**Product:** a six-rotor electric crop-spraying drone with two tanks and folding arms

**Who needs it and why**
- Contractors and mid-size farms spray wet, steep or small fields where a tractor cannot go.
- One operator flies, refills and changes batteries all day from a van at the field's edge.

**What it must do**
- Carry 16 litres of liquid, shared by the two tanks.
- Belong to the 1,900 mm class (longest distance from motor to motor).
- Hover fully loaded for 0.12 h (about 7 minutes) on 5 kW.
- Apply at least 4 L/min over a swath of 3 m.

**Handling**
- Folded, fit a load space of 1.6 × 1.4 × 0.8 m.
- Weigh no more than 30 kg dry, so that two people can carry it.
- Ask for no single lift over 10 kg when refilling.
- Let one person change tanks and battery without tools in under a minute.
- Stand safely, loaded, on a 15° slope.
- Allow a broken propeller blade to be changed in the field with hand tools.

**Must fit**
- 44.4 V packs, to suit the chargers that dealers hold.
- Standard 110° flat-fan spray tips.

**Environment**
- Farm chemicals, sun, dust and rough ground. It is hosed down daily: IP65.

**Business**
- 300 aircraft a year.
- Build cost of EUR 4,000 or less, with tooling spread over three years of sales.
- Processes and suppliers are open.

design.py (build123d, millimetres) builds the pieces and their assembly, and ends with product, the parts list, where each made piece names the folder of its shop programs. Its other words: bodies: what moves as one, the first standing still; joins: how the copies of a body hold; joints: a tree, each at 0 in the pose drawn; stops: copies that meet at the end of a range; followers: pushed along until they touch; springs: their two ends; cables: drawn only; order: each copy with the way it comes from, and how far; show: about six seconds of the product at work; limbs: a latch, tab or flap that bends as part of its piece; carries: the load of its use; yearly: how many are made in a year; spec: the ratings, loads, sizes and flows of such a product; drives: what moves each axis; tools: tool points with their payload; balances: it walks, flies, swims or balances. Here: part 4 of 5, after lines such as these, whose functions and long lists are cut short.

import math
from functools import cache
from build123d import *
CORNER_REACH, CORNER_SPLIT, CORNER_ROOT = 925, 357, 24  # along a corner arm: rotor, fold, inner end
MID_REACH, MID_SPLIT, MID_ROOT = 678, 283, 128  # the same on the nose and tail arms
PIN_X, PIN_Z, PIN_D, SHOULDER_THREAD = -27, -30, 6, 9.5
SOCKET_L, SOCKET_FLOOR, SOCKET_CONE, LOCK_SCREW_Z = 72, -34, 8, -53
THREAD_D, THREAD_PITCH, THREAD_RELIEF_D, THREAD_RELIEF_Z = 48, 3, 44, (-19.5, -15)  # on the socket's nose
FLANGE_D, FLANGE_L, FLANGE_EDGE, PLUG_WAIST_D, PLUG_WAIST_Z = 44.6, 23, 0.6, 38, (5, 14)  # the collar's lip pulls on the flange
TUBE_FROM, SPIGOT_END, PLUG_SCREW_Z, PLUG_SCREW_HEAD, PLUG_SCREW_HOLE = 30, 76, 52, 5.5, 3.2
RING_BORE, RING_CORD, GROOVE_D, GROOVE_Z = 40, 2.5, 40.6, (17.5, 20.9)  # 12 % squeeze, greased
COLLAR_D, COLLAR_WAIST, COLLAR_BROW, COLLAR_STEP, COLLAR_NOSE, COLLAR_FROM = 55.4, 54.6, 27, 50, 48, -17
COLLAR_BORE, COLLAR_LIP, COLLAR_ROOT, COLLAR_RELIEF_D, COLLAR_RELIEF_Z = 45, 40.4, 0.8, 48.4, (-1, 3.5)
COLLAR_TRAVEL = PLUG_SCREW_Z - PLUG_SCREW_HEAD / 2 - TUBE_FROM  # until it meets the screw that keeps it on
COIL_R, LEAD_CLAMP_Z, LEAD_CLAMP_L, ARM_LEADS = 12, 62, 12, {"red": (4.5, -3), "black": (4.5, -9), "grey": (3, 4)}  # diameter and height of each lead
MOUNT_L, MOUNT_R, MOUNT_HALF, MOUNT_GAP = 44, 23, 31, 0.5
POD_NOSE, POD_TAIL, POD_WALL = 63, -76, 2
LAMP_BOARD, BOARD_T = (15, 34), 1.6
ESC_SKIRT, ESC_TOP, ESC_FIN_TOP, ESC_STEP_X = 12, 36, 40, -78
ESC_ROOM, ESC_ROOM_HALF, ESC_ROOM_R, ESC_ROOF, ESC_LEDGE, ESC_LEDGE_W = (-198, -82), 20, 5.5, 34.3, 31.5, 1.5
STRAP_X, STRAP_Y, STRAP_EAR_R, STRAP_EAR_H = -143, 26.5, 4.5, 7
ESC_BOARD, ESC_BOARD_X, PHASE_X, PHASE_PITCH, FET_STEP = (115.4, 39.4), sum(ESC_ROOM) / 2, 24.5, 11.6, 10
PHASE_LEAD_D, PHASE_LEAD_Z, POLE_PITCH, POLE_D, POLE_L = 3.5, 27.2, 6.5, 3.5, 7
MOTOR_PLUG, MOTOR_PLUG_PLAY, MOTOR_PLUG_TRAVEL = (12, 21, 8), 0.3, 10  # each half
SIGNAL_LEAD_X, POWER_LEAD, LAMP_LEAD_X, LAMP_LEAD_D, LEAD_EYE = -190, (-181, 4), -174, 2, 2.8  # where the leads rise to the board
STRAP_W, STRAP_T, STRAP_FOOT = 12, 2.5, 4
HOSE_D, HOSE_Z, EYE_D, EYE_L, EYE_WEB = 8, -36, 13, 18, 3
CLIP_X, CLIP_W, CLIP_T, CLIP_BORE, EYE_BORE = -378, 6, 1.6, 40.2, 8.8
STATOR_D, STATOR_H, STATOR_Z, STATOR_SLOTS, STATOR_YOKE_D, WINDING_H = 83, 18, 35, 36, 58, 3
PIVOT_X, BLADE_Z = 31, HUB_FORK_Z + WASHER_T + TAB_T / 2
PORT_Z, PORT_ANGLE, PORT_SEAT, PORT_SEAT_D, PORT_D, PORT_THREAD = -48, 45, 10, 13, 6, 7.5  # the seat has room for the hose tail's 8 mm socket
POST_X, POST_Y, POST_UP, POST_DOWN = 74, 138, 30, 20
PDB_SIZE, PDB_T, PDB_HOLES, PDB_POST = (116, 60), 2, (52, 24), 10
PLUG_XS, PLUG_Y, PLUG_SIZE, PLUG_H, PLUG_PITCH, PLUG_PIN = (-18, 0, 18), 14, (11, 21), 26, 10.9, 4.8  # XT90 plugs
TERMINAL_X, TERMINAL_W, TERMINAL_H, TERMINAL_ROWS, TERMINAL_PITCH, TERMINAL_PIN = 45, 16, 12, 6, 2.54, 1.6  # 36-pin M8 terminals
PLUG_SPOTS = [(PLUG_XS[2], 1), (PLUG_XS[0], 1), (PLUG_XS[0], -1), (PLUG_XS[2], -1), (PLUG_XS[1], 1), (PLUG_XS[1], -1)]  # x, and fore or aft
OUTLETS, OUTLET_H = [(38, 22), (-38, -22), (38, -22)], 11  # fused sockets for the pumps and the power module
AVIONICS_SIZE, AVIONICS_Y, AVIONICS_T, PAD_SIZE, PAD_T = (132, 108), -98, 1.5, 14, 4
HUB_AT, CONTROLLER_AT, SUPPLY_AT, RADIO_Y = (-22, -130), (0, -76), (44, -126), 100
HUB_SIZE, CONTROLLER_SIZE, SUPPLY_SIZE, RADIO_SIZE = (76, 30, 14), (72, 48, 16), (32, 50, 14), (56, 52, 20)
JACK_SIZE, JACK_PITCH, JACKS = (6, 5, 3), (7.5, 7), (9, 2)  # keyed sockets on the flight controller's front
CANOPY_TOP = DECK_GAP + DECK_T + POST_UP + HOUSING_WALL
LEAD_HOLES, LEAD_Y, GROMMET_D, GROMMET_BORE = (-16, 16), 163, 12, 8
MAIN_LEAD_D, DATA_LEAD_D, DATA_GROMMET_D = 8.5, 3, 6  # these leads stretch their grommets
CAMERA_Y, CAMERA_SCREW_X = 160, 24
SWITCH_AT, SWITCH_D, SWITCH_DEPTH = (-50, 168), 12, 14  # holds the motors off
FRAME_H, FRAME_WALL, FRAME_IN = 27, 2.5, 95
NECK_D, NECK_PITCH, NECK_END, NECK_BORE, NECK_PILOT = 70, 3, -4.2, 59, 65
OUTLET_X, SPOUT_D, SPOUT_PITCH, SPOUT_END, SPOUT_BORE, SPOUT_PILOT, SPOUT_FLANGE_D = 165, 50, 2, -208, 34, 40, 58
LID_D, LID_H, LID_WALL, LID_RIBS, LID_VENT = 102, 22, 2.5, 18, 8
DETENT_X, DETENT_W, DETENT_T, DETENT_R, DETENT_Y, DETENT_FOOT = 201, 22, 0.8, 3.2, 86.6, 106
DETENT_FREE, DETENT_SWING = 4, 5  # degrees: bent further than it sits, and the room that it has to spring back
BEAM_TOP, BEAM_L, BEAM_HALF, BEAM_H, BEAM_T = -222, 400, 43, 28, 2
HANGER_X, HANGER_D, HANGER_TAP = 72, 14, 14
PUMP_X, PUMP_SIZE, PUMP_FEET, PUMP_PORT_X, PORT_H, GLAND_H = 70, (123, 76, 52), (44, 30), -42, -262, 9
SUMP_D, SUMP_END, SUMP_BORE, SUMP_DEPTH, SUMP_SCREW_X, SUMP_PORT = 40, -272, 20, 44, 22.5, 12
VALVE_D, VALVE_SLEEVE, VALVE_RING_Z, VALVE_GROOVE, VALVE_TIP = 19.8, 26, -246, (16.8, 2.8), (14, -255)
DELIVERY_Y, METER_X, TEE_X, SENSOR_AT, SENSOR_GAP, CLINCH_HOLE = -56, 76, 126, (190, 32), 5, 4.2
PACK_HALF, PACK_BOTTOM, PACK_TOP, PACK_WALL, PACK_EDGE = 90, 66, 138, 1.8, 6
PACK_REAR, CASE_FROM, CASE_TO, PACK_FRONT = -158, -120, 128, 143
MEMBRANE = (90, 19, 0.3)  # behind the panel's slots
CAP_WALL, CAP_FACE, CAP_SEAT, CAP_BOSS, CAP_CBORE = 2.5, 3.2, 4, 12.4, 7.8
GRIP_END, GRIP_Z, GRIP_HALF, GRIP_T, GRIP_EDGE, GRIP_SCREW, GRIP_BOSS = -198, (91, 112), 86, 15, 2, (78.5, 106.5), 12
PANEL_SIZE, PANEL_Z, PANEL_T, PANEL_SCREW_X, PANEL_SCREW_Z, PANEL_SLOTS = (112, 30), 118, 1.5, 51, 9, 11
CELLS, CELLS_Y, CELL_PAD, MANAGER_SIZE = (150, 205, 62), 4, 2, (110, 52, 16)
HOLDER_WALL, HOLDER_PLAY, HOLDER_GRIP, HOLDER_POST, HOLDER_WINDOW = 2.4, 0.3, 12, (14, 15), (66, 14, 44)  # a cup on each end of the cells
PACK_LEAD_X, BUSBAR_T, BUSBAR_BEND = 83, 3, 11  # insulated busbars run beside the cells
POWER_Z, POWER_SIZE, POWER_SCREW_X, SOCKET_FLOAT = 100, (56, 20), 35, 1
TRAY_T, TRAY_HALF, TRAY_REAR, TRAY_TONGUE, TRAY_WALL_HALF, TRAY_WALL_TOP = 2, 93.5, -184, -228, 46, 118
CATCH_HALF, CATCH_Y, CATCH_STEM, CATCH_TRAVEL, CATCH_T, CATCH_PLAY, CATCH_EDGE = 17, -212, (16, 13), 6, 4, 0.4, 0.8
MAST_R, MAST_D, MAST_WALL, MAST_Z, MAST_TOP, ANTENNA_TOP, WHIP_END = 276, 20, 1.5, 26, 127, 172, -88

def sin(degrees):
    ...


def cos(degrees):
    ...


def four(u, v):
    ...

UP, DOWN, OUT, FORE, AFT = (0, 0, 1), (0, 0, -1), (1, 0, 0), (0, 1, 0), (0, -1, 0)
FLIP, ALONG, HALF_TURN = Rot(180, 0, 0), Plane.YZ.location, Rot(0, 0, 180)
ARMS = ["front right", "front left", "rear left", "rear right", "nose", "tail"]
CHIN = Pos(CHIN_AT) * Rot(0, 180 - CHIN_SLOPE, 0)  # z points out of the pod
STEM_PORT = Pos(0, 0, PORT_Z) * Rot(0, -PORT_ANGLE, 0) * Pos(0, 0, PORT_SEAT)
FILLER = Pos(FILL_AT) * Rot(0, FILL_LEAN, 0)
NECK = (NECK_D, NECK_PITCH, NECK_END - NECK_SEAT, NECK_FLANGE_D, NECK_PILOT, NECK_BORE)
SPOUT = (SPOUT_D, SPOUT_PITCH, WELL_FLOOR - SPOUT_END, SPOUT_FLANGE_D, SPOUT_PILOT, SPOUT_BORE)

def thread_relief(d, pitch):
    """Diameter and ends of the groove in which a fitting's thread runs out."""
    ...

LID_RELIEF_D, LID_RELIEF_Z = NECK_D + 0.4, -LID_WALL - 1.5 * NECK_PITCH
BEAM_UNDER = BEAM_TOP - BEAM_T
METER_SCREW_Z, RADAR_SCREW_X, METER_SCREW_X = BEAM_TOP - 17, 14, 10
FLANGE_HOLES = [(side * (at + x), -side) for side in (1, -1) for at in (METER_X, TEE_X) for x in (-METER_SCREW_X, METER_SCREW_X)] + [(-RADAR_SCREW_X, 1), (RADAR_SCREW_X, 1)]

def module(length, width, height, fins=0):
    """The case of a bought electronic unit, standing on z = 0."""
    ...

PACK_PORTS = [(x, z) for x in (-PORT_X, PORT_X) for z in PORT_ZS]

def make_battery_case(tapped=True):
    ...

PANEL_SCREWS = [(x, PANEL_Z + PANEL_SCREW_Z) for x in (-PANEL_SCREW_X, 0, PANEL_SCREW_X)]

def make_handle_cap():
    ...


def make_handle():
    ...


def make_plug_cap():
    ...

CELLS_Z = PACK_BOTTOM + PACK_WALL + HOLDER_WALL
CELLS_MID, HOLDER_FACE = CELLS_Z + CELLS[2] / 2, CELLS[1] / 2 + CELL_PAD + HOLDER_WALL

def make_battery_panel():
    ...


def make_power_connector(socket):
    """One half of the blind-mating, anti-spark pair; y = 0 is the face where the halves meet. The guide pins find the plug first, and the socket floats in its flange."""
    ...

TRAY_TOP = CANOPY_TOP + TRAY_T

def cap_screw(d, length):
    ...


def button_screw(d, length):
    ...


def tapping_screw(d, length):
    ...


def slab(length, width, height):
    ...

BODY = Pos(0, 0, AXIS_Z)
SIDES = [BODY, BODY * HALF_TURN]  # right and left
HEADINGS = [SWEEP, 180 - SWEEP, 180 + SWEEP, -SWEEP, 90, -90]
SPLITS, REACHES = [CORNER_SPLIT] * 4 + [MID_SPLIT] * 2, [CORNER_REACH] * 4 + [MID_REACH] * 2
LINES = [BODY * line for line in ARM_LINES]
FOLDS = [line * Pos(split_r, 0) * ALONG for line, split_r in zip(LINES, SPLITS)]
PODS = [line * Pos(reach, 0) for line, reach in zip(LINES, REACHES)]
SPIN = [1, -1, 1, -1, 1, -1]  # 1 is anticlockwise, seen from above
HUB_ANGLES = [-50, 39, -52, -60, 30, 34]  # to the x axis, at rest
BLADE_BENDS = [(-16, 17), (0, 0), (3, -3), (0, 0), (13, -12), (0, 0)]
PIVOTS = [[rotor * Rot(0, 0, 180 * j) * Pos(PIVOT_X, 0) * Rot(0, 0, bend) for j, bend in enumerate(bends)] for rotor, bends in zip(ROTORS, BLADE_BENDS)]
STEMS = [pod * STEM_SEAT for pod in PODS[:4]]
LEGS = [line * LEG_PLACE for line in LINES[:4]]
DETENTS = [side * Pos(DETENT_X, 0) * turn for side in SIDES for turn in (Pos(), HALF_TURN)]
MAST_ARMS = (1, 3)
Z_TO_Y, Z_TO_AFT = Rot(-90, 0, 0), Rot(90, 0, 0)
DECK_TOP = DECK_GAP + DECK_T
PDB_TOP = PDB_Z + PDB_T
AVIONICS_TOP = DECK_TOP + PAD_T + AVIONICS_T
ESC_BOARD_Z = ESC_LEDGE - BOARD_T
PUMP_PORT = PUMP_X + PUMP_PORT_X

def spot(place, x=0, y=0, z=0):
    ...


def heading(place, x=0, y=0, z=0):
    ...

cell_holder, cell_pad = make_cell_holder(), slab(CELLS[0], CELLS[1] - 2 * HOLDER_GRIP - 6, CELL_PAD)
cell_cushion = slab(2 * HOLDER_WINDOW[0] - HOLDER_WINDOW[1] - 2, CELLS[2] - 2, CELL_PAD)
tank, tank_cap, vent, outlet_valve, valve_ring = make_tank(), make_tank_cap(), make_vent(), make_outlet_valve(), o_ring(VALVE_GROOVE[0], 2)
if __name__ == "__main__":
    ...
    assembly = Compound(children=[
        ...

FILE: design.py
        *[side * Pos(OUTLET_X, 0, SPOUT_END) * outlet_valve for side in SIDES],  # Outlet valve
        *[side * Pos(OUTLET_X, 0, VALVE_RING_Z) * valve_ring for side in SIDES],  # Valve ring
        BODY * make_battery_case(),  # Battery case
        BODY * Pos(0, CELLS_Y, CELLS_Z) * slab(*CELLS),  # Cell block
        *[BODY * Pos(0, CELLS_Y, z) * cell_pad for z in (CELLS_Z - CELL_PAD, CELLS_Z + CELLS[2])],  # Cell pad
        *[BODY * Pos(0, CELLS_Y) * turn * Pos(0, CELLS[1] / 2, CELLS_MID) * Z_TO_Y * cell_cushion for turn in (Pos(), HALF_TURN)],  # Cell cushion
        *[BODY * Pos(0, CELLS_Y) * turn * cell_holder for turn in (Pos(), HALF_TURN)],  # Cell holder
        BODY * Pos(0, CELLS_Y - HOLDER_FACE, CELLS_MID) * Z_TO_AFT * module(*MANAGER_SIZE, fins=10),  # Battery manager
        BODY * make_handle_cap(),  # Handle cap
        BODY * Pos(0, PACK_REAR + CAP_FACE, PANEL_Z - 4) * Z_TO_Y * slab(*MEMBRANE),  # Vent membrane
        BODY * make_handle(),  # Handle
        *[BODY * Pos(x, PACK_REAR + CAP_FACE, GRIP_SCREW[1]) * Z_TO_Y * tapping_screw(3.5, 13) for x in (-GRIP_SCREW[0], GRIP_SCREW[0])],  # Handle screw
        BODY * make_plug_cap(),  # Plug cap
        *[BODY * Pos(x, y, z) * turn * cap_screw(4, 16) for y, turn in ((CASE_FROM - CAP_SEAT, Z_TO_AFT), (CASE_TO + CAP_SEAT, Z_TO_Y)) for x, z in PACK_PORTS],  # Battery screw
        BODY * Pos(0, PACK_REAR + PANEL_T, PANEL_Z) * Z_TO_AFT * make_battery_panel(),  # Battery panel
        *[BODY * Pos(x, PACK_REAR, z) * Z_TO_AFT * tapping_screw(2.9, 9.5) for x, z in PANEL_SCREWS],  # Panel screw
        BODY * Pos(0, PACK_FRONT, POWER_Z) * make_power_connector(False),  # Battery plug
        *[BODY * Pos(x, PACK_FRONT - 4, POWER_Z) * Z_TO_Y * button_screw(3, 8) for x in (-POWER_SCREW_X, POWER_SCREW_X)],  # Plug screw
    ])


# ---------------------------------------------------------------- product

def made(material, finish, folder, **more):
    return {"folder": folder, "material": material, "finish": finish, **more}


def bought(name, material, finish, grams, **more):
    return {"bought": name, "material": material, "finish": finish, "grams": grams, **more}


def screws(name, finish="blackened steel"):
    return {"bought": name, "material": "stainless steel A2-70", "finish": finish}


def thread(male, d, pitch, start, end):
    return {"male": male, "d": d, "pitch": pitch, "from": list(start), "to": list(end)}


def fitting_thread(d, pitch, length):
    return thread(True, d, pitch, (0, 0, length), (0, 0, thread_relief(d, pitch)[1][1]))


def carbon(length, holes="its screw holes"):
    return bought(f"roll-wrapped carbon tube 40 x 37 with an insulating glass ply on both faces, supplied cut to {length} with {holes}", "carbon fibre", "#26282b plastic", round(0.28 * length))


AL, NYLON, BLACK, BLACK_PLASTIC, ORANGE = "aluminium 6061-T6", "PA6-GF30", "#1e1e20 anodised aluminium", "black plastic", "#f0601e plastic"
SHOULDER_END = [thread(True, 5, 0.8, (0, 0, 0), (0, 0, -SHOULDER_THREAD))]
PIECES = {
    "Lower deck": made(AL, BLACK, "lower_deck"),
    "Upper deck": made(AL, BLACK, "upper_deck"),
    "Root socket": made(AL, BLACK, "root_socket"),
    "Avionics tray": made(AL, BLACK, "avionics_tray"),
    "Power board": made("FR4", "green", "power_board"),
    "Belt": made(NYLON, BLACK_PLASTIC, "belt"),
    "Canopy": made("ASA", ORANGE, "canopy"),
    "Belly pan": made("ASA", ORANGE, "belly_pan"),
    "Battery tray": made("aluminium 5052-H32", BLACK, "battery_tray"),
    "Battery rail": made("aluminium 6063-T6", BLACK, "battery_rail"),
    "Catch post": made("PA12", BLACK_PLASTIC, "catch_post"),
    "Catch": made("PA12", "dark grey plastic", "catch"),
    "Catch spring": made("stainless steel 304", "stainless steel", "catch_spring"),
    "Frame half": made(NYLON, BLACK_PLASTIC, "frame_half"),
    "Tank detent": made("stainless spring steel 301", "stainless steel", "tank_detent", flexible=True),
    "Leg": made(NYLON, BLACK_PLASTIC, "leg"),
    "Skid": made("aluminium 6063-T6", BLACK, "skid"),
    "Hanger": made(AL, BLACK, "hanger"),
    "Pump beam": made("aluminium 5052-H32", BLACK, "pump_beam"),
    "Sump": made("acetal (POM)", BLACK_PLASTIC, "sump"),
    "Mast clamp": made("PA12", BLACK_PLASTIC, "mast_clamp"),
    "Mast": made("aluminium 6063-T6", BLACK, "mast"),
    "Hinge socket": made(AL, BLACK, "hinge_socket", threads=[thread(True, THREAD_D, THREAD_PITCH, (0, 0, 0), (0, 0, THREAD_RELIEF_Z[1]))]),
    "Hinge plug": made(AL, BLACK, "hinge_plug"),
    "Collar": made(NYLON, BLACK_PLASTIC, "collar", threads=[thread(False, THREAD_D, THREAD_PITCH, (0, 0, COLLAR_FROM), (0, 0, COLLAR_RELIEF_Z[0]))]),
    "Hose clip": made("PA6", BLACK_PLASTIC, "hose_clip"),
    "Motor saddle": made(AL, BLACK, "motor_saddle"),
    "Saddle cap": made(AL, BLACK, "saddle_cap"),
    "Pod top": made(NYLON, BLACK_PLASTIC, "pod_top"),
    "Pod belly": made(NYLON, BLACK_PLASTIC, "pod_belly"),
    "Lamp board": made("FR4", "green", "lamp_board"),
    "Lens": made("PC", "#20e080 plastic", "lens"),
    "Controller case": made(AL, "#35373b anodised aluminium", "controller_case"),
    "Controller board": made("FR4", "green", "controller_board"),
    "Controller strap": made(NYLON, BLACK_PLASTIC, "controller_strap"),
    "Motor base": made(AL, BLACK, "motor_base"),
    "Motor shaft": made("stainless steel 303", "stainless steel", "motor_shaft"),
    "Motor cap": made(AL, "#35373b anodised aluminium", "motor_cap"),
    "Hub": made(AL, BLACK, "hub"),
    "Hub plate": made(AL, "#35373b anodised aluminium", "hub_plate"),
    "Left blade": made(NYLON, "#b9b7c0 plastic", "left_blade"),
    "Right blade": made(NYLON, "#b9b7c0 plastic", "right_blade"),
    "Stem head": made(AL, BLACK, "stem_head"),
    "Stem tube": made("aluminium 6063-T6", BLACK, "stem_tube"),
    "Tank": made("HDPE", "#f2f0f0 plastic", "tank"),
    "Filler neck": made("HDPE", "#f2f0f0 plastic", "filler_neck", threads=[fitting_thread(*NECK[:3])]),
    "Spout": made("HDPE", "#f2f0f0 plastic", "spout", threads=[fitting_thread(*SPOUT[:3])]),
    "Tank cap": made("PP", "white plastic", "tank_cap", threads=[thread(False, NECK_D, NECK_PITCH, (0, 0, 1 - LID_H), (0, 0, LID_RELIEF_Z))]),
    "Battery case": made("aluminium 6063-T6", "#f07a30 anodised aluminium", "battery_case"),
    "Handle cap": made(NYLON, "#2c2c30 plastic", "handle_cap"),
    "Handle": made(NYLON, "#2c2c30 plastic", "handle"),
    "Plug cap": made("PA12", "#2c2c30 plastic", "plug_cap"),
    "Cell holder": made("PA12", BLACK_PLASTIC, "cell_holder"),
    "Battery panel": made("aluminium 5052-H32", "#f0601e anodised aluminium", "battery_panel"),

    "Corner root tube": carbon(CORNER_SPLIT + SOCKET_FLOOR - CORNER_ROOT),
    "Mast root tube": carbon(CORNER_SPLIT + SOCKET_FLOOR - CORNER_ROOT, "its screw and antenna holes"),
    "Short root tube": carbon(MID_SPLIT + SOCKET_FLOOR - MID_ROOT),
    "Long arm tube": carbon(CORNER_REACH - CORNER_SPLIT + MOUNT_L // 2 - TUBE_FROM, "its screw holes and wire slot"),
    "Short arm tube": carbon(MID_REACH - MID_SPLIT + MOUNT_L // 2 - TUBE_FROM, "its screw holes and wire slot"),
    "Stator": bought("frameless outrunner motor 8318, 100 KV, 44.4 V, 34 A, 3.4 N m, with encapsulated windings", "electrical steel and copper", "copper", 320),
    "Magnet ring": bought("frameless outrunner motor 8318, 100 KV, 44.4 V, 34 A, 3.4 N m, with encapsulated windings", "steel and NdFeB", "black paint", 150),
    # The bearings are ordered with rubber seals on both sides (2RS). The lamps are potted in clear silicone once their leads are soldered.
    "Bearing outer ring": {"bought": "BEARING 6901"},
    "Bearing inner ring": {"bought": "BEARING 6901"},
    "Blade wave washer": bought("stainless three-wave washer 10.2 x 16 x 0.2, 30 N at 0.8 mm", "stainless spring steel 301", "stainless steel", 0.2, flexible=True),
    "Wave washer": bought("wave spring washer 12.2 x 15.5, 25 N at 0.8 mm", "stainless spring steel 301", "stainless steel", 0.2),
    "Circlip": bought("shaft circlip DIN 471 12 x 1", "spring steel", "blackened steel", 0.5, flexible=True),
    "Blade washer": bought("nylon washer 10 x 20 x 0.5", "PA6", "white plastic", 0.15),
    "Blade bush": bought("plain bronze bush 6 x 10, supplied cut to 9.6", "bronze", "bronze", 4.2),
    "Blade bolt": bought("shoulder screw 6 x 16, M5, ISO 7379", "stainless steel A4-80", "blackened steel", 7.3, threads=SHOULDER_END),
    "Hinge pin": bought("shoulder screw 6 x 35, M5, ISO 7379", "stainless steel A4-80", "stainless steel", 11.5, threads=SHOULDER_END),
    # The bush is made oversize and closes to 6 x 8 as it is pressed into its H7 seat.
    "Hinge bush": bought("flanged bronze bush 6 x 8 x 6, flange 12, dry", "bronze", "bronze", 1.7),
    "Thrust sleeve": bought("round spacer 6 x 10 x 8", "stainless steel 303", "stainless steel", 3.1),
    "Hinge spring": bought("stack of four disc springs DIN 2093 A, 12.5 x 6.2 x 0.7, 1320 N", "stainless spring steel 301", "stainless steel", 2),
    "Collar ring": bought(f"O-ring {RING_BORE} x {RING_CORD} NBR", "rubber NBR", "black rubber", 0.5),
    "Valve ring": bought("O-ring 16 x 2 FKM", "rubber FKM", "black rubber", 0.3),
    "Cap gasket": bought("flat gasket 58 x 70.4 x 2", "rubber EPDM", "black rubber", 3),
    "Lead clamp": bought("split rubber cable clamp for three leads in a 30 mm bore", "rubber EPDM", "black rubber", 8),
    "Deck grommet": bought("rubber grommet 12 x 8 x 2", "rubber EPDM", "black rubber", 0.6),
    "Cell pad": bought("self-adhesive foam sheet 150 x 175 x 2", "foam", "grey rubber", 3.2),
    "Cell cushion": bought("self-adhesive foam sheet 116 x 60 x 3, pressed to 2", "foam", "grey rubber", 1.3),
    "Vent membrane": bought("self-adhesive water-repellent polyester vent membrane 90 x 19 x 0.3", "PET", BLACK_PLASTIC, 0.4),
    "Lead grommet": bought("rubber grommet 12 x 8 x 2.5, stretched over its lead", "rubber EPDM", "black rubber", 0.6),
    "Data grommet": bought("slit rubber grommet 6 x 3 x 2.5", "rubber EPDM", "black rubber", 0.3),
    "Slot grommet": bought("oval rubber grommet 26 x 16 x 1.5", "rubber EPDM", "black rubber", 0.4),
    "Blanking plug": bought("rubber blanking plug for a 12 mm hole", "rubber EPDM", "black rubber", 1.5),
    "Thermal pad": bought("self-adhesive insulating thermal pad 32 x 34 x 0.5, 3 W/m K", "silicone", "grey rubber", 1.5),
    "Potting": bought("two-part silicone potting compound, 43 ml", "silicone", "black rubber", 43),
    "Phase socket": bought("keyed three-pole motor socket, 3.5 mm contacts, 40 A, 80 A peak, IP67 when mated", "PA6 and gold-plated brass", BLACK_PLASTIC, 4),
    "Phase plug": bought("keyed three-pole motor plug, 3.5 mm contacts, 40 A, 80 A peak, IP67 when mated", "PA6 and gold-plated brass", BLACK_PLASTIC, 4.5),
    "Grommet": bought("rubber grommet 12 x 8 x 2.5", "rubber EPDM", "black rubber", 0.6),
    "Foot": bought("rubber sleeve 19.4 x 30 x 70, for 20 mm tube", "rubber EPDM", "black rubber", 22),
    "Damping pad": bought("self-adhesive damping pad 14 x 14 x 4", "foam", "grey rubber", 0.3),
    "Lower standoff": bought("hexagon standoff M4 x 20", "aluminium", "aluminium", 1.7, threads=[thread(False, 4, 0.7, (0, 0, 0), (0, 0, POST_DOWN))]),
    "Upper standoff": bought("hexagon standoff M4 x 30", "aluminium", "aluminium", 2.5, threads=[thread(False, 4, 0.7, (0, 0, 0), (0, 0, POST_UP))]),
    "Shell spacer": bought("round spacer 4.2 x 6 x 2.5", "aluminium", "aluminium", 0.1),
    "Board spacer": bought(f"hexagon standoff M3 x {PDB_POST}, nylon", "PA6", "white plastic", 0.2, threads=[thread(False, 3, 0.5, (0, 0, 0), (0, 0, PDB_POST))]),
    "Arm plug": bought("XT90 keyed connector pair, 90 A", "PA6 and gold-plated brass", "yellow plastic", 15),
    "Power terminal": bought("board terminal M8, 36 pins, 350 A", "brass", "brass", 22),
    "Arm fuse": bought("solder-in ceramic fuse 80 A, 75 V DC, breaks 3 kA, opens within 1 s at 300 A", "ceramic and copper", "white plastic", 2),
    "Battery socket": bought("blind-mating anti-spark battery socket, 250 A, 400 A for 30 s, with guide pins, data contacts and 1 mm of float", "PA6 and gold-plated copper", BLACK_PLASTIC, 65,
                             threads=[thread(False, 3, 0.5, (x, TRAY_T, 0), (x, TRAY_T + 6, 0)) for x in (-POWER_SCREW_X, POWER_SCREW_X)]),
    "Battery plug": bought("blind-mating battery plug, 250 A, 400 A for 30 s, with data contacts", "PA6 and gold-plated copper", BLACK_PLASTIC, 50,
                           threads=[thread(False, 3, 0.5, (x, -7, 0), (x, -13, 0)) for x in (-POWER_SCREW_X, POWER_SCREW_X)]),
    "Cell block": bought("lithium polymer cell block 12S, 44.4 V, 16 Ah, 25C, with cell taps and thermistor", "lithium pouch cells", "silver plastic", 4000),
    "Battery manager": bought("potted battery protection and management module 12S, 250 A, 400 A for 30 s, with balancer, CAN and 300 A slow fuse", "FR4 and aluminium", "aluminium", 140),
    "Flight controller": bought("agricultural flight controller 5 V with gyros, barometer, two-antenna RTK receiver, 8 PWM outputs, 4 sensor inputs, motor switch input and CAN", "aluminium", "dark grey paint", 87),
    "Bus hub": bought("CAN bus hub 12 V, 6 ports", "ABS", BLACK_PLASTIC, 34),
    "Power module": bought("power module, 60 V to 12 V 5 A and 5 V 3 A, fused", "aluminium", BLACK, 40),
    "Radio": bought("radio link 12 V 6 W with fan", "aluminium", BLACK, 74),
    "Motor switch": bought("latching push switch 12 mm, IP67, with guard rim; its contact opens when pressed in", "PA6 and gold-plated brass", "red plastic", 8),
    "Camera": bought("camera with two lamps 12 V 8 W, IP67", "aluminium", BLACK, 60, threads=[thread(False, 3, 0.5, (x, 0, 0), (x, 0, -7)) for x in (-CAMERA_SCREW_X, CAMERA_SCREW_X)]),
    "Height radar": bought("height radar sensor 12 V 2 W with CAN, IP67", "ABS", BLACK_PLASTIC, 45),
    "Satellite antenna": bought("helical satellite antenna", "ABS", BLACK_PLASTIC, 18),
    "Radio antenna": bought("whip antenna 2.4 GHz", "ABS", BLACK_PLASTIC, 9),
    "Pump": bought("brushless diaphragm pump 44.4 V 60 W, 5 L/min, 0.35 MPa, IP67, with built-in driver: PWM input, off without a signal", "PA6 and aluminium", BLACK_PLASTIC, 390,
                   threads=[thread(False, 4, 0.7, (x, y, 0), (x, y, -8)) for x, y in four(*PUMP_FEET)]),
    "Flow meter": bought("flow meter 5 V, 0.3 to 6 L/min", "acetal (POM)", BLACK_PLASTIC, 28),
    "Level sensor": bought("capacitive level sensor 5 V, 15 mm range", "ABS", BLACK_PLASTIC, 8),
    "Hose tee": bought("push-in tee for 8 mm hose, with mounting ears", "acetal (POM)", BLACK_PLASTIC, 12),
    "Suction tail": bought("hose tail M12 x 1.5 with captive seal, for 12 mm hose", "acetal (POM)", BLACK_PLASTIC, 3, threads=[thread(True, SUMP_PORT, 1.5, (0, 0, 0), (0, 0, -6))]),
    "Stem tail": bought("hose tail M6 with captive seal, for 8 mm hose", "stainless steel 316", "blackened steel", 4, threads=[thread(True, PORT_D, 1, (0, 0, 0), (0, 0, -6))]),
    "Nozzle body": bought("twin nozzle body with anti-drip valve", "PA6", BLACK_PLASTIC, 24),
    "Nozzle": bought("flat-fan nozzle 110-015 in a quarter-turn cap", "acetal (POM)", "#109a6a plastic", 5),
    "Vent": bought("umbrella breather valve 8 mm, 5 L/min at 10 mbar", "rubber EPDM", "dark grey rubber", 0.5),
    "Outlet valve": bought("self-closing tank outlet valve with release sleeve, gasket and strainer", "PP", BLACK_PLASTIC, 38, threads=[thread(False, SPOUT_D, SPOUT_PITCH, (0, 0, 17), (0, 0, 0))]),

    # The dark screws are black-oxidised stainless. Screws in metal threads take thread locker; those that clamp through plastic are tightened to 1.2 N m.
    "Deck screw": screws("ISO7380 M4x8"), "Standoff screw": screws("ISO7380 M4x8"), "Root screw": screws("ISO7380 M4x10"), "Pan screw": screws("ISO7380 M4x10"),
    "Board screw": screws("ISO7380 M3x6"), "Camera screw": screws("ISO7380 M3x8"), "Socket screw": screws("ISO7380 M3x8"), "Plug screw": screws("ISO7380 M3x8"),
    "Meter screw": screws("ISO7380 M3x10"), "Tee screw": screws("ISO7380 M3x10"), "Beam nut": screws("CLINCH M3", "stainless steel"),
    "Rail screw": screws("ISO10642 M4x16"), "Post screw": screws("TAPPING 2.9x9.5"), "Catch screw": screws("TAPPING 2.9x32"),
    "Panel screw": screws("TAPPING 2.9x9.5", "stainless steel"), "Frame screw": screws("TAPPING 3.5x13"), "Handle screw": screws("TAPPING 3.5x13"),
    "Leg bolt": screws("ISO4762 M5x45", "stainless steel"),
    "Leg nut": screws("ISO7040 M5", "stainless steel"), "Skid bolt": screws("ISO7380 M4x35"), "Skid nut": screws("ISO10511 M4"), "Hanger screw": screws("ISO7380 M6x12"),
    "Beam screw": screws("ISO7380 M4x10"), "Mast screw": screws("ISO4762 M4x20"), "Mast nut": screws("ISO10511 M4"), "Hinge screw": screws("ISO4762 M4x14", "stainless steel"),
    "Hinge nut": screws("ISO7040 M5", "stainless steel"), "Blade nut": screws("ISO7040 M5"),
    "Tube screw": screws("ISO4762 M3x5"), "Lock screw": screws("ISO4026 M4x6"), "Clamp screw": screws("ISO4762 M4x16"), "Motor screw": screws("ISO7380 M4x12"),
    "Belly screw": screws("ISO7380 M4x16"), "Strap screw": screws("ISO4762 M3x10"), "Hub screw": screws("ISO7380 M4x35"), "Battery screw": screws("ISO4762 M4x16"),
    "Bell screw": screws("ISO4762 M3x8", "stainless steel"), "Stem screw": screws("ISO4762 M4x16"), "Detent screw": screws("TAPPING 2.9x9.5"),
}


def of(name, k=0, each=1):
    """The copies of a piece that belong to arm or side k."""
    return [f"{name}-{k * each + n + 1}" for n in range(each)]


def one(name, k=0):
    return f"{name}-{k + 1}"


def root_tube(k):
    return one(("Corner root tube", "Mast root tube")[k % 2], k // 2) if k < 4 else one("Short root tube", k - 4)


def arm_tube(k):
    return one("Long arm tube", k) if k < 4 else one("Short arm tube", k - 4)


def blades(k):
    return of("Left blade" if SPIN[k] > 0 else "Right blade", SPIN[:k].count(SPIN[k]), 2)


def copies(k, counts):
    return [copy for name, each in counts.items() for copy in of(name, k, each)]


ARM_COPIES = {"Hinge plug": 1, "Hinge bush": 2, "Collar ring": 1, "Lead clamp": 1, "Tube screw": 1, "Motor saddle": 1, "Saddle cap": 1, "Clamp screw": 4, "Motor screw": 4, "Pod top": 1,
              "Pod belly": 1, "Belly screw": 2, "Lamp board": 1, "Lens": 1, "Controller case": 1, "Controller board": 1, "Controller strap": 1, "Strap screw": 2,
              "Slot grommet": 1, "Thermal pad": 1, "Potting": 1, "Phase socket": 1, "Phase plug": 1, "Motor base": 1, "Stator": 1, "Bearing outer ring": 2}
SPRAY_COPIES = {"Hose clip": 1, "Stem head": 1, "Stem screw": 1, "Stem tail": 1, "Stem tube": 1, "Nozzle body": 1, "Nozzle": 2}
ROTOR_COPIES = {"Motor shaft": 1, "Bearing inner ring": 2, "Wave washer": 1, "Circlip": 1, "Magnet ring": 1, "Motor cap": 1, "Hub": 1, "Hub plate": 1, "Hub screw": 4,
                "Bell screw": 4, "Blade bolt": 2, "Blade nut": 2}
BATTERY_COPIES = {"Battery case": 1, "Cell block": 1, "Cell pad": 2, "Battery manager": 1, "Handle cap": 1, "Plug cap": 1, "Battery screw": 8, "Battery panel": 1, "Panel screw": 3,
                  "Battery plug": 1, "Plug screw": 2, "Handle": 1, "Handle screw": 2, "Cell holder": 2, "Cell cushion": 2, "Vent membrane": 1}
BLADE_COPIES = {"Blade bush": 1, "Blade washer": 2, "Blade wave washer": 1}
TANKS = ["right", "left"]

bodies = {"frame": ["Lower deck-1"], "battery": copies(0, BATTERY_COPIES), "catch": ["Catch-1", "Catch screw-1"]}
joints, stops, drives, joins = [], [], [], []

# The arms fold clockwise round the body; each makes way for the one behind it.
FOLD_RANGES = [103, 141, 103, 141, 94, 94]
FOLD_MEETS = [["Collar-1", "Frame half-1"], ["Long arm tube-2", "Collar-5"], ["Collar-3", "Frame half-2"], ["Long arm tube-4", "Collar-6"],
              ["Controller case-5", "Hinge socket-1"], ["Controller case-6", "Hinge socket-3"]]
MAKES_WAY = [{3: 65}, {4: 88, 0: 60}, {1: 65}, {5: 88, 2: 60}, {0: 60}, {2: 60}]
SWUNG_OUT = [[], [(1, -36), (4, 14, 88)], [], [(3, -36), (5, 14, 88)], [], [(5, -8)]]  # parked rotors are turned until their blades clear the neighbour's, and the battery
FOLDED = [98, 114, 98, 114, 86, 86]
BLADE_RANGE, BLADE_PARKED = 90, 78


def parked(k, swing=0, laid=BLADE_PARKED):
    """Rotor k with its hub across the arm and both blades laid inward."""
    turn = (90 - HUB_ANGLES[k] + HEADINGS[k]) % 180
    first = 1 if (HUB_ANGLES[k] - HEADINGS[k] + turn) % 360 == 90 else -1
    return {f"{ARMS[k]} rotor": turn + swing, **{f"{ARMS[k]} blade {j + 1}": way * laid - BLADE_BENDS[k][j] for j, way in enumerate((first, -first))}}


ALL_PARKED = {name: value for k in range(6) for name, value in parked(k).items()}
for k, name in enumerate(ARMS):
    arm, rotor, outward = f"{name} arm", f"{name} rotor", heading(FOLDS[k], z=1)
    bodies[arm] = [arm_tube(k)] + copies(k, ARM_COPIES) + (copies(k, SPRAY_COPIES) if k < 4 else of("Blanking plug", k - 4))
    bodies[f"{name} collar"], bodies[rotor] = of("Collar", k), copies(k, ROTOR_COPIES)
    after = {**{f"{ARMS[n]} collar.slide": COLLAR_TRAVEL for n in (k, *MAKES_WAY[k])}, **ALL_PARKED, **{f"{ARMS[n]} fold": angle for n, angle in reversed(MAKES_WAY[k].items())}}
    for setting in SWUNG_OUT[k]:
        after.update(parked(*setting))
    joints += [
        {"name": f"{name} fold", "type": "hinge", "on": "frame", "moves": arm, "at": spot(FOLDS[k], PIN_X, 0, PIN_Z), "axis": DOWN, "range": [0, FOLD_RANGES[k]],
         "after": after, "holds_by": [one("Collar", k), one("Hinge socket", k)]},
        {"name": f"{name} collar", "type": "turn-slide", "on": arm, "moves": f"{name} collar", "at": spot(FOLDS[k], z=FLANGE_L), "axis": outward,
         "range": [0, COLLAR_TRAVEL], "holds_by": [one("Collar ring", k), one("Collar", k)]},
        {"name": rotor, "type": "hinge", "on": arm, "moves": rotor, "at": spot(PODS[k], z=STATOR_Z + STATOR_H / 2), "axis": UP}]
    stops += [{"joint": f"{name} fold", "at": 0, "between": [one("Hinge plug", k), one("Hinge socket", k)]}, {"joint": f"{name} fold", "at": FOLD_RANGES[k], "between": FOLD_MEETS[k]}]
    stops += [{"joint": f"{name} collar.slide", "at": end, "between": [one("Collar", k), one(other, k)]} for end, other in ((0, "Hinge plug"), (COLLAR_TRAVEL, "Tube screw"))]
    drives.append({"joint": rotor, "by": [one("Stator", k), one("Magnet ring", k)], "rated": 3.4, "peak": 6, "speed": 26000, "brake": False})
    for j, (blade, bend) in enumerate(zip(blades(k), BLADE_BENDS[k])):
        pivot = f"{name} blade {j + 1}"
        bush = one("Blade bush", 2 * k + j)
        bodies[pivot] = [blade, *copies(2 * k + j, BLADE_COPIES)]
        joins.append([blade, bush, "glue"])
        # The washers ride on the bush; the wave washer presses them on the fork, for a drag of about 150 N mm.
        joints.append({"name": pivot, "type": "hinge", "on": rotor, "moves": pivot, "at": spot(PIVOTS[k][j], z=BLADE_Z), "axis": UP,
                       "range": [-BLADE_RANGE - bend, BLADE_RANGE - bend], "holds_by": [of("Blade washer", 2 * k + j, 2)[1], one("Hub plate", k)]})
        stops += [{"joint": pivot, "at": end - bend, "between": [blade, one("Hub", k)]} for end in (-BLADE_RANGE, BLADE_RANGE)]
    mine = lambda piece: one(piece, k)
    joins += [[root_tube(k), mine("Root socket"), "glue"], [mine("Hinge socket"), root_tube(k), "clamp"], [mine("Hinge plug"), arm_tube(k), "glue"],
              [mine("Motor saddle"), arm_tube(k), "clamp"], [mine("Controller strap"), arm_tube(k), "clamp"], [mine("Stator"), mine("Motor base"), "glue"],
              [mine("Magnet ring"), mine("Motor cap"), "glue"], [mine("Lens"), mine("Pod belly"), "glue"], [mine("Lamp board"), mine("Pod belly"), "glue"],
              *[[mine(piece), mine("Controller case"), "glue"] for piece in ("Controller board", "Thermal pad", "Phase socket", "Potting")],
              [mine("Phase plug"), mine("Pod top"), "glue"],
              [mine("Lead clamp"), mine("Hinge plug"), "press"], [mine("Arm plug"), "Power board-1", "solder"],
              [mine("Arm fuse"), "Power board-1", "solder"]]
    joins += [[bush, mine("Hinge plug"), "press"] for bush in of("Hinge bush", k, 2)]
    joins += [[race, mine(seat), "press"] for name_, seat in (("Bearing outer ring", "Motor base"), ("Bearing inner ring", "Motor shaft")) for race in of(name_, k, 2)]
    if k < 4:
        # A stem is bonded in a jig that takes its cross hole and its outlets.
        joins += [[mine("Hose clip"), arm_tube(k), "glue"], [mine("Stem tube"), mine("Stem head"), "glue"], [mine("Nozzle body"), mine("Stem tube"), "glue"],
                  [one("Frame half", 0 if k in (0, 3) else 1), root_tube(k), "clamp"]]
        joins += [[nozzle, mine("Nozzle body"), "press"] for nozzle in of("Nozzle", k, 2)]  # a quarter-turn bayonet on a gasket
    else:
        joins.append([one("Blanking plug", k - 4), mine("Saddle cap"), "press"])

for k, name in enumerate(TANKS):
    tank_name, cap_name, mine = f"{name} tank", f"{name} cap", lambda piece: one(piece, k)
    bodies[tank_name], bodies[cap_name] = [*map(mine, ("Tank", "Filler neck", "Spout", "Outlet valve", "Valve ring"))], [*map(mine, ("Tank cap", "Cap gasket", "Vent"))]
    joints += [{"name": tank_name, "type": "slide", "on": "frame", "moves": tank_name, "at": spot(SIDES[k], OUTLET_X), "axis": UP, "range": [0, 290], "comes_out": True,
                "holds_by": [of("Tank detent", k, 2)[0], mine("Tank")]},
               {"name": cap_name, "type": "screw", "on": tank_name, "moves": cap_name, "at": spot(SIDES[k] * FILLER), "axis": heading(SIDES[k] * FILLER, z=1),
                "pitch": NECK_PITCH, "range": [0, 1800], "comes_out": True}]
    stops.append({"joint": tank_name, "at": 0, "between": [mine("Tank"), mine("Frame half")]})
    joins += [[mine(fitting), mine("Tank"), "weld"] for fitting in ("Filler neck", "Spout")]
    joins += [[mine("Vent"), mine("Tank cap"), "snap"], [mine("Mast clamp"), root_tube(MAST_ARMS[k]), "clamp"], [mine("Mast"), mine("Mast clamp"), "glue"],
              [mine("Satellite antenna"), mine("Mast"), "glue"], [mine("Level sensor"), "Pump beam-1", "glue"], [mine("Power terminal"), "Power board-1", "solder"],
              [mine("Radio antenna"), mine("Mast clamp"), "glue"]]  # the whip screws on a coaxial socket, and that is what is bonded in
    joins += [[foot_copy, mine("Skid"), "press"] for foot_copy in of("Foot", k, 2)]

# A detent's leg bends about its foot, and rides on the tank's wall.
detents = [{"name": f"tank detent {n + 1}", "of": one("Tank detent", n), "box": [[-DETENT_W, 0, DETENT_R - FRAME_H], [DETENT_W, DETENT_FOOT, FRAME_H]],
           "at": spot(place, 0, DETENT_Y + DETENT_T / 2, DETENT_R - FRAME_H), "axis": heading(place, x=-1), "range": [0, DETENT_SWING]} for n, place in enumerate(DETENTS)]

joints += [{"name": "battery catch", "type": "slide", "on": "frame", "moves": "catch", "at": spot(BODY, 0, CATCH_Y, TRAY_TOP), "axis": DOWN, "range": [0, CATCH_TRAVEL]},
           {"name": "battery", "type": "slide", "on": "frame", "moves": "battery", "at": spot(BODY, z=PACK_BOTTOM), "axis": AFT, "range": [0, 300], "comes_out": True,
            "after": {"battery catch": CATCH_TRAVEL}, "holds_by": ["Catch-1", "Handle cap-1"]}]
stops += [{"joint": "battery catch", "at": 0, "between": ["Catch screw-1", "Catch post-1"]}, {"joint": "battery catch", "at": CATCH_TRAVEL, "between": ["Catch-1", "Battery tray-1"]},
          {"joint": "battery", "at": 0, "between": ["Plug cap-1", "Battery tray-1"]}]
joins += [[nut, "Pump beam-1", "press"] for nut in of("Beam nut", 0, len(FLANGE_HOLES))]
# The avionics stand on adhesive foam. The cells' foam is stuck to them alone, and the battery's caps are bedded in sealant.
joins += [[one("Damping pad", n), other, "glue"] for n in range(6) for other in ("Upper deck-1", "Avionics tray-1" if n < 4 else "Radio-1")]
joins += [[unit, "Avionics tray-1", "glue"] for unit in ("Flight controller-1", "Bus hub-1", "Power module-1")]
joins += [[foam, "Cell block-1", "glue"] for foam in of("Cell pad", 0, 2) + of("Cell cushion", 0, 2)]
joins += [["Battery manager-1", "Cell holder-2", "glue"], ["Vent membrane-1", "Handle cap-1", "glue"], ["Motor switch-1", "Canopy-1", "glue"]]


def stop(body, place, point, way):
    return [body, spot(place, *point), heading(place, *way)]


def cable(d, colour, *stops_):
    return {"d": d, "finish": f"{colour} plastic", "through": list(stops_)}


def fixed(d, colour, *points, place=BODY):
    """A cable or hose that stays on the centre body; points are (point, direction)."""
    return cable(d, colour, *on_body(*points, place=place))


def slack_coil(line, start, end, phase, turns):
    """A lead lies in loose turns in its root tube; folding the arm draws about 45 mm out of them."""
    count, lead = round(6 * turns), (end - start) / (2 * math.pi * turns)
    points = []
    for n in range(count + 1):
        angle, radius = phase + 60 * n, COIL_R if 0 < n < count else COIL_R * 0.7
        points.append(stop("frame", line, (start + (end - start) * n / count, radius * cos(angle), radius * sin(angle)), (lead, -radius * sin(angle), radius * cos(angle))))
    return points


def jack(column, row):
    """Where a lead leaves one of the flight controller's sockets; row 1 is the upper and -1 the lower."""
    return (column * JACK_PITCH[0], CONTROLLER_AT[1] + CONTROLLER_SIZE[1] / 2 + JACK_SIZE[2], AVIONICS_TOP + (CONTROLLER_SIZE[2] + row * JACK_PITCH[1]) / 2), FORE


def on_body(*points, place=BODY):
    return [stop("frame", place, point, way) for point, way in points]


def to_lower_deck(column, row, x, y):
    """From the flight controller through the upper deck's opening, to over the grommet at x, y."""
    side, z = math.copysign(1, x), jack(column, row)[0][2]
    way = ([((side * 31, 2 * row - 25, DECK_TOP), (side * 0.2, 0.7, -1)), ((side * 50, 7 * row - 20, 7), (side, -0.1, -0.5))] if y < 0 else
           [((side * 28, -22, z - 8), (side * 0.6, 1, -0.7)), ((side * 56, -7, z - 30), (side, 0.6, -0.6))])
    return on_body(jack(column, row), *way, ((x, y, -16), DOWN))


# Supply rails
#   44.4 V, 113 A in hover, 209 A at the motors' rating and 395 A at their peak: cell block (400 A), 32 mm2 busbars, battery manager, plug and socket
#     (each 250 A, 400 A for 30 s), 25 mm2 leads, 350 A terminals, power board. In flight the manager reports overload by CAN and stays closed; its fuse clears a short.
#     Each speed controller (34 A; it measures its current and heat, and limits to 65 A): an 80 A fuse, an arm plug and two 12 AWG leads.
#     Each stator: three phase leads and a keyed plug, from its controller.
#     Each pump's driver (1.4 A) and the power module (2 A): a fused outlet of the power board and one cable.
#   12 V, 5 A from the power module through the bus hub: radio and its fan, camera and lamps, height radar.
#   12 V, 0.6 A from each speed controller's own converter: its gate drivers and, by one lead, its pod lamp.
#   5 V, 3 A from the power module to the flight controller, and from its sockets to the flow meters, level sensors and satellite antennas.
# Signals
#   The flight controller's own sockets: a PWM lead to each speed controller and each pump, a lead from each flow meter and level sensor,
#     a coaxial lead from each satellite antenna, the radio's data lead and the motor switch's lead. Motors and pumps stand still without pulses.
#   CAN, through the bus hub: height radar and battery manager.
# There are no brakes, encoders or stop button: the radio disarms motors and pumps.
# The motor switch blocks the motors' pulses; it is read only while they are disarmed.
BACK, PORT_Z_HUB, HUB_FACE, RADIO_REAR = (-1, 0, 0), AVIONICS_TOP + 7, HUB_AT[1] + HUB_SIZE[1] / 2, RADIO_Y - RADIO_SIZE[1] / 2
cables = []

for k, name in enumerate(ARMS):
    arm, line, pod, (plug_x, fore) = f"{name} arm", LINES[k], PODS[k], PLUG_SPOTS[k]
    mouth, ahead, side = CORNER_ROOT + 10 if k < 4 else MID_ROOT, (0, fore, 0), math.copysign(1, plug_x)

    def through_arm(z, rise_at, rise_n, phase):
        coil = slack_coil(line, mouth + 34 if k < 4 else mouth + 10, SPLITS[k] - 112 if k < 4 else SPLITS[k] - 42, phase, 2 if k < 4 else 1.5)
        return [stop("frame", line, (mouth, 0, z), OUT), *coil, stop("frame", line, (SPLITS[k] - (60 if k < 4 else 8), 0, z), OUT),
                *[stop(arm, line, (SPLITS[k] + r, 0, z), OUT) for r in (40, SPIGOT_END)],
                stop(arm, pod, (rise_at + z - 16, rise_n, z), OUT), stop(arm, pod, (rise_at, rise_n, 16), UP), stop(arm, pod, (rise_at, rise_n, ESC_BOARD_Z), UP)]

    for colour, rise_n, phase in (("red", POWER_LEAD[1], -30), ("black", -POWER_LEAD[1], -120)):
        d, z = ARM_LEADS[colour]
        start = [stop("frame", BODY, (plug_x, fore * (PLUG_Y + PLUG_SIZE[1] / 2), z), ahead)] + ([stop("frame", BODY, (side * 12, fore * 48, z), ahead)] if k < 4 else [])
        cables.append(cable(d, colour, *start, *through_arm(z, POWER_LEAD[0], rise_n, phase)))
    column = (1, -1, -1, 1, 0, 0)[k]
    port_x, start = column * JACK_PITCH[0], on_body(jack(column, fore))
    if fore > 0:
        start += [stop("frame", BODY, (port_x, -14, 38), (0, 2, -1)), stop("frame", BODY, (port_x, 26, 19), (0, 4, -1))] + ([stop("frame", BODY, (port_x, 50, 10), (0, 3, -1))] if k < 4 else [])
    else:
        start += [stop("frame", BODY, (port_x, -36, PORT_Z_HUB - 3), FORE), stop("frame", BODY, (port_x, -25, 26), DOWN), stop("frame", BODY, (port_x, -36, 15), AFT)]
        start += [stop("frame", BODY, (port_x * 1.6, -52, 10), (0, -3, -1))] if k < 4 else []
    d, z = ARM_LEADS["grey"]
    cables.append(cable(d, "grey", *start, *through_arm(z, SIGNAL_LEAD_X, 0, 90)))
    for n in (-1, 0, 1):
        eye_x, y, z = ESC_BOARD_X + PHASE_X, n * POLE_PITCH, PHASE_LEAD_Z
        to_socket = [((eye_x, n * PHASE_PITCH, ESC_BOARD_Z - PHASE_LEAD_D / 2), (1, 0, -0.2)), ((ESC_ROOM[1] - 2, y, z), OUT), ((ESC_STEP_X, y, z), OUT)]
        to_stator = [((ESC_STEP_X + 2 * MOTOR_PLUG[0], y, z), OUT), ((-38, 4 * n, z), OUT)]
        cables += [cable(PHASE_LEAD_D, "black", *[stop(arm, pod, point, way) for point, way in ways]) for ways in (to_socket, to_stator)]
    cables.append(cable(LAMP_LEAD_D, "white", stop(arm, pod, (LAMP_LEAD_X, 0, ESC_BOARD_Z), DOWN), stop(arm, pod, (LAMP_LEAD_X, 0, 17), DOWN), stop(arm, pod, (LAMP_LEAD_X + 12, 0, 5), OUT),
                        stop(arm, pod, (MOUNT_L / 2 - 2, 0, -4), OUT), stop(arm, pod * CHIN, (0, 0, -POD_WALL - BOARD_T), UP)))

CELLS_REAR, MANAGER_Y, PLUG_TAIL, SOCKET_UNDER = CELLS_Y - CELLS[1] / 2, CELLS_Y - HOLDER_FACE - MANAGER_SIZE[2] / 2, PACK_FRONT - 17, POWER_Z - POWER_SIZE[1] / 2


def in_pack(d, colour, *points):
    return cable(d, colour, *[stop("battery", BODY, point, way) for point, way in points])


def from_cells(side, z):
    """Through a window of the rear holder to the manager's flank."""
    return ((side * HOLDER_WINDOW[0], CELLS_REAR, z), AFT), ((side * MANAGER_SIZE[0] / 2, MANAGER_Y, z), (-side, 0, 0))


def beside_cells(side, z, end_z):
    """From the manager's flank along the case, and round the front of the cells."""
    x, turn = side * PACK_LEAD_X, side * (PACK_LEAD_X - BUSBAR_BEND)
    return (((side * MANAGER_SIZE[0] / 2, MANAGER_Y, z), (side, 0, 0)), ((turn, MANAGER_Y, z), (side, 0, 0)), ((x, MANAGER_Y + BUSBAR_BEND, z), FORE),
            ((x, PLUG_TAIL - BUSBAR_BEND, end_z), FORE), ((turn, PLUG_TAIL, end_z), (-side, 0, 0)))


for colour, side in (("red", 1), ("black", -1)):
    # The main leads are bolted to the board first. Their crimped pins pass the canopy's grommets, and are clamped in the socket last.
    x, run = side * LEAD_HOLES[1], side * TERMINAL_X
    cables.append(fixed(MAIN_LEAD_D, colour, ((x, LEAD_Y, SOCKET_UNDER), DOWN), ((x, LEAD_Y, 59), DOWN), ((side * 31, 142, 33.5), (side * 0.7, -1, 0)), ((run, 100, 33.5), AFT),
                        ((side * 38, 28, 33.5), AFT), ((run, 0, 5), DOWN), ((run, 0, PDB_TOP + TERMINAL_H), DOWN)))
    # The busbars are 2 x 16 and stand on edge.
    cables += [in_pack(BUSBAR_T, colour, *from_cells(side, CELLS_MID - 12)),
               in_pack(BUSBAR_T, colour, *beside_cells(side, CELLS_MID + 6, POWER_Z), ((side * POWER_SIZE[0] / 2, PLUG_TAIL, POWER_Z), (-side, 0, 0)))]

SENSE_Z = CELLS_MID + 17
SUPPLY_FACE, SUPPLY_FLANK, CONTROLLER_REAR = SUPPLY_AT[1] + SUPPLY_SIZE[1] / 2, SUPPLY_AT[0] - SUPPLY_SIZE[0] / 2, CONTROLLER_AT[1] - CONTROLLER_SIZE[1] / 2
for colour, n in (("red", 2), ("black", -2)):
    x, y = OUTLETS[2]
    z = PORT_Z_HUB + n
    cables += [
        fixed(2.5, colour, ((x + n, y, PDB_TOP + OUTLET_H), UP), ((x + n, y, 36), UP), ((x + 4 + n, y - 16, 51), (0.4, -1, 0)), ((50 + n, SUPPLY_FACE, PORT_Z_HUB), AFT)),
        fixed(2.5, colour, ((SUPPLY_FLANK, HUB_AT[1], z), BACK), ((HUB_AT[0] + HUB_SIZE[0] / 2, HUB_AT[1], z), BACK)),  # 12 V
        fixed(2.5, colour, ((SUPPLY_FLANK, CONTROLLER_REAR - 10, z), BACK), ((SUPPLY_FLANK - 10, CONTROLLER_REAR, z), FORE)),  # 5 V
        fixed(2.5, colour, ((-42, HUB_FACE, z), FORE), ((-42, -40, z + 11), FORE), ((-8, RADIO_REAR, z + 5), FORE))]  # 12 V for the radio
cables += [
    in_pack(3.5, "white", *from_cells(1, SENSE_Z)),  # thirteen cell taps
    in_pack(2, "white", *from_cells(-1, CELLS_MID - 2.5)),  # thermistor
    in_pack(DATA_LEAD_D, "grey", *beside_cells(-1, SENSE_Z, SENSE_Z), ((-10, PLUG_TAIL, SENSE_Z + 2), OUT), ((0, PLUG_TAIL, POWER_Z + POWER_SIZE[1] / 2), DOWN)),
    fixed(DATA_LEAD_D, "grey", ((-48, HUB_FACE, PORT_Z_HUB), FORE), ((-48, -40, 50), FORE), ((-36, 112, 45), (0.1, 1, 0)), ((0, LEAD_Y - 12, 43), FORE), ((0, LEAD_Y, 55), UP),
          ((0, LEAD_Y, SOCKET_UNDER), UP)),  # battery data
    fixed(4, "grey", ((HUB_AT[0], CONTROLLER_REAR, PORT_Z_HUB), AFT), ((HUB_AT[0], HUB_FACE, PORT_Z_HUB), AFT)),
    fixed(3, "grey", jack(2, 1), ((16, RADIO_REAR, PORT_Z_HUB + 4), FORE)),
    fixed(3, "black", jack(-4, -1), ((-50, -30, 34), (-1, 1, 0)), ((-64, 0, 33), FORE), ((-62, 100, 33), FORE), ((SWITCH_AT[0], SWITCH_AT[1] - 12, 33.5), FORE),
          ((*SWITCH_AT, CANOPY_TOP - SWITCH_DEPTH), UP)),  # motor switch
    fixed(3, "grey", ((0, RADIO_Y, DECK_TOP + PAD_T), DOWN), ((8, RADIO_Y + 4, 10), DOWN), ((6, RADIO_Y + 4, -24), DOWN), ((0, 122, -36), FORE), ((0, CAMERA_Y - 20, -48), DOWN),
          ((0, CAMERA_Y - 20, -55), DOWN), ((0, CAMERA_Y - 13, -66), FORE)),
]
for k, place in enumerate(SIDES):
    way, drop, gland = 1 - 2 * k, PDB_HOLES[1], BEAM_UNDER + GLAND_H
    # pump: its supply, and its PWM lead
    x = HANGER_X - 1.6
    cables.append(fixed(4.5, "black", ((*OUTLETS[0], PDB_TOP + OUTLET_H), UP), ((54, drop, 14), OUT), ((x, drop, -8), DOWN), ((x, drop, gland), DOWN), place=place))
    x = HANGER_X + 2.3
    cables.append(cable(3, "black", *to_lower_deck(*((3, 1), (-4, 1))[k], way * x, way * drop), stop("frame", place, (x, drop, gland), DOWN)))
    # flow meter and level sensor
    for row, tail in ((-1, [((HANGER_X + 2, -40, -205), (0, -1, -1.2)), ((METER_X, DELIVERY_Y - 2, PORT_H + 14), DOWN)]),
                      (1, [((HANGER_X + 20, -20, -212), (1, 0.3, -0.2)), ((128, 30, -216), (1, 0.3, 0)), ((SENSOR_AT[0] - 7, SENSOR_AT[1], -216), OUT)])):
        x, y = HANGER_X, -drop + 1.7 * row
        cables.append(cable(3, "black", *to_lower_deck((4, -3)[k], row * way, way * x, way * y), *on_body(((x, y, -170), DOWN), *tail, place=place)))
    # suction hose, and delivery from the pump through the meter to the tee; the ear clamps on the hose tails are left out
    cables += [fixed(12, "black", ((OUTLET_X, SUMP_D / 2 + 14, PORT_H), FORE), ((OUTLET_X - 45, 92, PORT_H - 16), BACK), ((PUMP_PORT + 45, 92, PORT_H - 16), BACK), ((PUMP_PORT, PUMP_SIZE[1] / 2 + 6, PORT_H), AFT), place=place),
               fixed(HOSE_D, "white", ((PUMP_PORT + 16, DELIVERY_Y, PORT_H), OUT), ((METER_X - 26, DELIVERY_Y, PORT_H), OUT), place=place),
               fixed(HOSE_D, "white", ((METER_X + 26, DELIVERY_Y, PORT_H), OUT), ((TEE_X - 15, DELIVERY_Y, PORT_H), OUT), place=place)]
    for fore, arm_k in ((-1, (3, 1)[k]), (1, (0, 2)[k])):
        arm, pod, line = f"{ARMS[arm_k]} arm", PODS[arm_k], LINES[arm_k]
        start = ([((TEE_X + 15, DELIVERY_Y, PORT_H), OUT), ((168, -78, -228), (0, -0.6, 1))] if fore < 0 else
                 [((TEE_X, DELIVERY_Y, PORT_H + 15), UP), ((TEE_X - 2, -24, -208), FORE), ((TEE_X, 50, -208), (0.3, 1, 0))])
        rise = [((158, fore * 96, -160), UP), ((160, fore * 98, -100), (0.15, 0, 1)), ((205, fore * 122, -56), (1, fore * 0.75, 0))]
        barb = STEMS[arm_k] * STEM_PORT
        cables.append(cable(HOSE_D, "white", *[stop("frame", place, point, towards) for point, towards in start + rise],
                            stop("frame", line, (300, -fore * 6, -62), OUT), stop(arm, line, (430, 0, -54), (1, 0, 0.2)), stop(arm, pod, (CLIP_X, 0, HOSE_Z), OUT),
                            stop(arm, pod, (CLIP_X + EYE_L, 0, HOSE_Z), OUT), stop(arm, pod, (STRAP_X - STRAP_W / 2, 0, HOSE_Z), OUT), stop(arm, pod, (STRAP_X + EYE_L, 0, HOSE_Z), OUT),
                            stop(arm, pod, (-78, 0, -42), (1, 0, -0.25)), stop(arm, barb, (0, 0, 16), DOWN)))
    # the satellite antenna reaches the flight controller's receiver, the whip the radio
    line, fore = LINES[MAST_ARMS[k]], 1 - 2 * k
    for z, end, towards, port in ((11, MAST_TOP - 14, UP, jack(-2 * fore, fore)), (-14, 5 - MAST_Z, DOWN, ((-fore * 24, RADIO_REAR, PORT_Z_HUB), AFT))):
        x, leaves = port[0][0], port[1][1]
        dive = ((x, fore * 14, 24), (0, fore, -1)) if leaves == fore else ((x - fore * 3 * (leaves < 0), fore * 22, 27), DOWN)
        cables.append(cable(2, "black", *on_body(port, dive),
                            stop("frame", BODY, (-fore * 19, fore * 46, z / 2), (fore * 0.3, fore, 0)), stop("frame", line, (CORNER_ROOT + 12, 8, z * 0.7), OUT),
                            *[stop("frame", line, (r, 0, z / 6), OUT) for r in (CORNER_ROOT + 50, MAST_R - 40)], stop("frame", line, (MAST_R - 12, 0, z * 0.6), (1, 0, z / 30)),
                            stop("frame", line, (MAST_R, 0, math.copysign(20.5, z)), towards), stop("frame", line, (MAST_R, 0, end), towards)))
cables += [
    fixed(3, "black", ((-54, HUB_FACE, PORT_Z_HUB), FORE), ((-54, -40, 46), FORE), ((-28, 6, 38), (1, 1, -0.5)), ((-12, 36, 21), (0.1, 1, -0.1)), ((-12, RADIO_Y - 40, 19), FORE),
          ((-7, RADIO_Y - 4, -10), DOWN), ((-4, RADIO_Y, -26), DOWN), ((2, 122, -40), FORE),
          ((2, CAMERA_Y - 22, -50), DOWN), ((0, 90, -190), (0, -0.3, -1)), ((0, BEAM_HALF + 24, METER_SCREW_Z - 14), DOWN)),  # height radar
]


def put(what, way=None, travel=60, **more):
    what = [what] if isinstance(what, str) else list(what)
    return {"put": what, **({"from": list(way), "travel": travel} if way else {}), **more}


def group(name, *steps):
    return {"group": name, "steps": list(steps)}


def against(way):
    return [-v for v in way]


order = [
    put("Lower deck-1"), put(of("Deck grommet", 0, 4), UP), put(of("Lower standoff", 0, 4), DOWN), put(of("Standoff screw", 0, 4), UP),
    put(of("Board spacer", 0, 4), UP), put(of("Board screw", 0, 4), DOWN),
    group("power board", put("Power board-1"), put(of("Power terminal", 0, 2), UP), put(of("Arm fuse", 0, 6), UP), put(of("Arm plug", 0, 6), UP)), put("@power board", UP), put(of("Board screw", 1, 4), UP),
    put(of("Root socket", 0, 6), UP), put(of("Deck screw", 0, 24), DOWN),
    group("upper deck", put("Upper deck-1"), put(of("Upper standoff", 0, 4), UP), put(of("Standoff screw", 1, 4), DOWN)), put("@upper deck", UP), put(of("Deck screw", 1, 24), UP),
    *[put(root_tube(k), heading(FOLDS[k], z=1), 120) for k in range(6)], put(of("Root screw", 0, 6), UP), put("Belt-1", UP, 80), put("Belt-2", DOWN, 240),
    put(of("Damping pad", 0, 6), UP), put(["Avionics tray-1", "Radio-1"], UP), put(["Flight controller-1", "Bus hub-1", "Power module-1"], UP),
    group("belly pan", put("Belly pan-1"), put(of("Grommet", 0, 5), UP), put("Camera-1", DOWN), put(of("Camera screw", 0, 2), UP)), put("@belly pan", DOWN, 240),
    put(of("Shell spacer", 0, 4), DOWN), put(of("Pan screw", 0, 4), DOWN),
]

# The pump beam is fitted out on the bench, and hung as one.
beam = [put("Pump beam-1"), *[put(one("Beam nut", n), (0, -side, 0), 20) for n, (x, side) in enumerate(FLANGE_HOLES)],
        put(of("Hanger", 0, 2), UP), put(of("Hanger screw", 1, 2), DOWN), put("Height radar-1", FORE), put(of("Meter screw", 2, 2), FORE)]
for k, place in enumerate(SIDES):
    front = heading(place, y=1)
    beam += [*[put(pieces, against(front)) for pieces in (one("Flow meter", k), of("Meter screw", k, 2), one("Hose tee", k), of("Tee screw", k, 2))],
             group(f"sump {k + 1}", put(one("Sump", k)), put(one("Suction tail", k), front)), put(f"@sump {k + 1}", DOWN)]
order += [group("pump beam", *beam, put(of("Pump", 0, 2), DOWN, 80), put(of("Beam screw", 0, 12), UP, 30), put(of("Level sensor", 0, 2), UP)),
          put("@pump beam", DOWN), *[put(one("Hanger screw", k), path=[[0, 0, 40], [-side * HANGER_X / 2, 0, 0], [0, 0, 40]]) for k, side in enumerate((1, -1))],
          put(of("Frame half", 0, 2), UP), put(of("Frame half", 1, 2), DOWN, 40), put(of("Frame screw", 0, 2), UP), put(of("Frame screw", 1, 2), DOWN),
          put(of("Tank detent", 0, 4), DOWN), put(of("Detent screw", 0, 8), DOWN, 20)]
for k, pair in enumerate(((0, 3), (1, 2))):
    steps = [put(one("Skid", k)), put(of("Foot", k, 2), along=one("Skid", k))]
    for n in pair:
        steps += [put(one("Leg", n), heading(LEGS[n], z=1), 70), put(one("Skid bolt", n), heading(LEGS[n], y=1)), put(one("Skid nut", n), heading(LEGS[n], y=-1))]
    order += [group(f"legs {k + 1}", *steps), put(f"@legs {k + 1}", DOWN, 30)]
order += [put(of("Leg bolt", 0, 16), UP), put(of("Leg nut", 0, 16), DOWN, 15)]
for k, n in enumerate(MAST_ARMS):
    order += [put(one("Mast clamp", k), heading(FOLDS[n], z=1), 80), put(one("Mast screw", k), UP), put(one("Mast nut", k), DOWN)]
order += [put(of("Mast", 0, 2), UP), put(of("Satellite antenna", 0, 2), UP), put(of("Radio antenna", 0, 2), DOWN)]
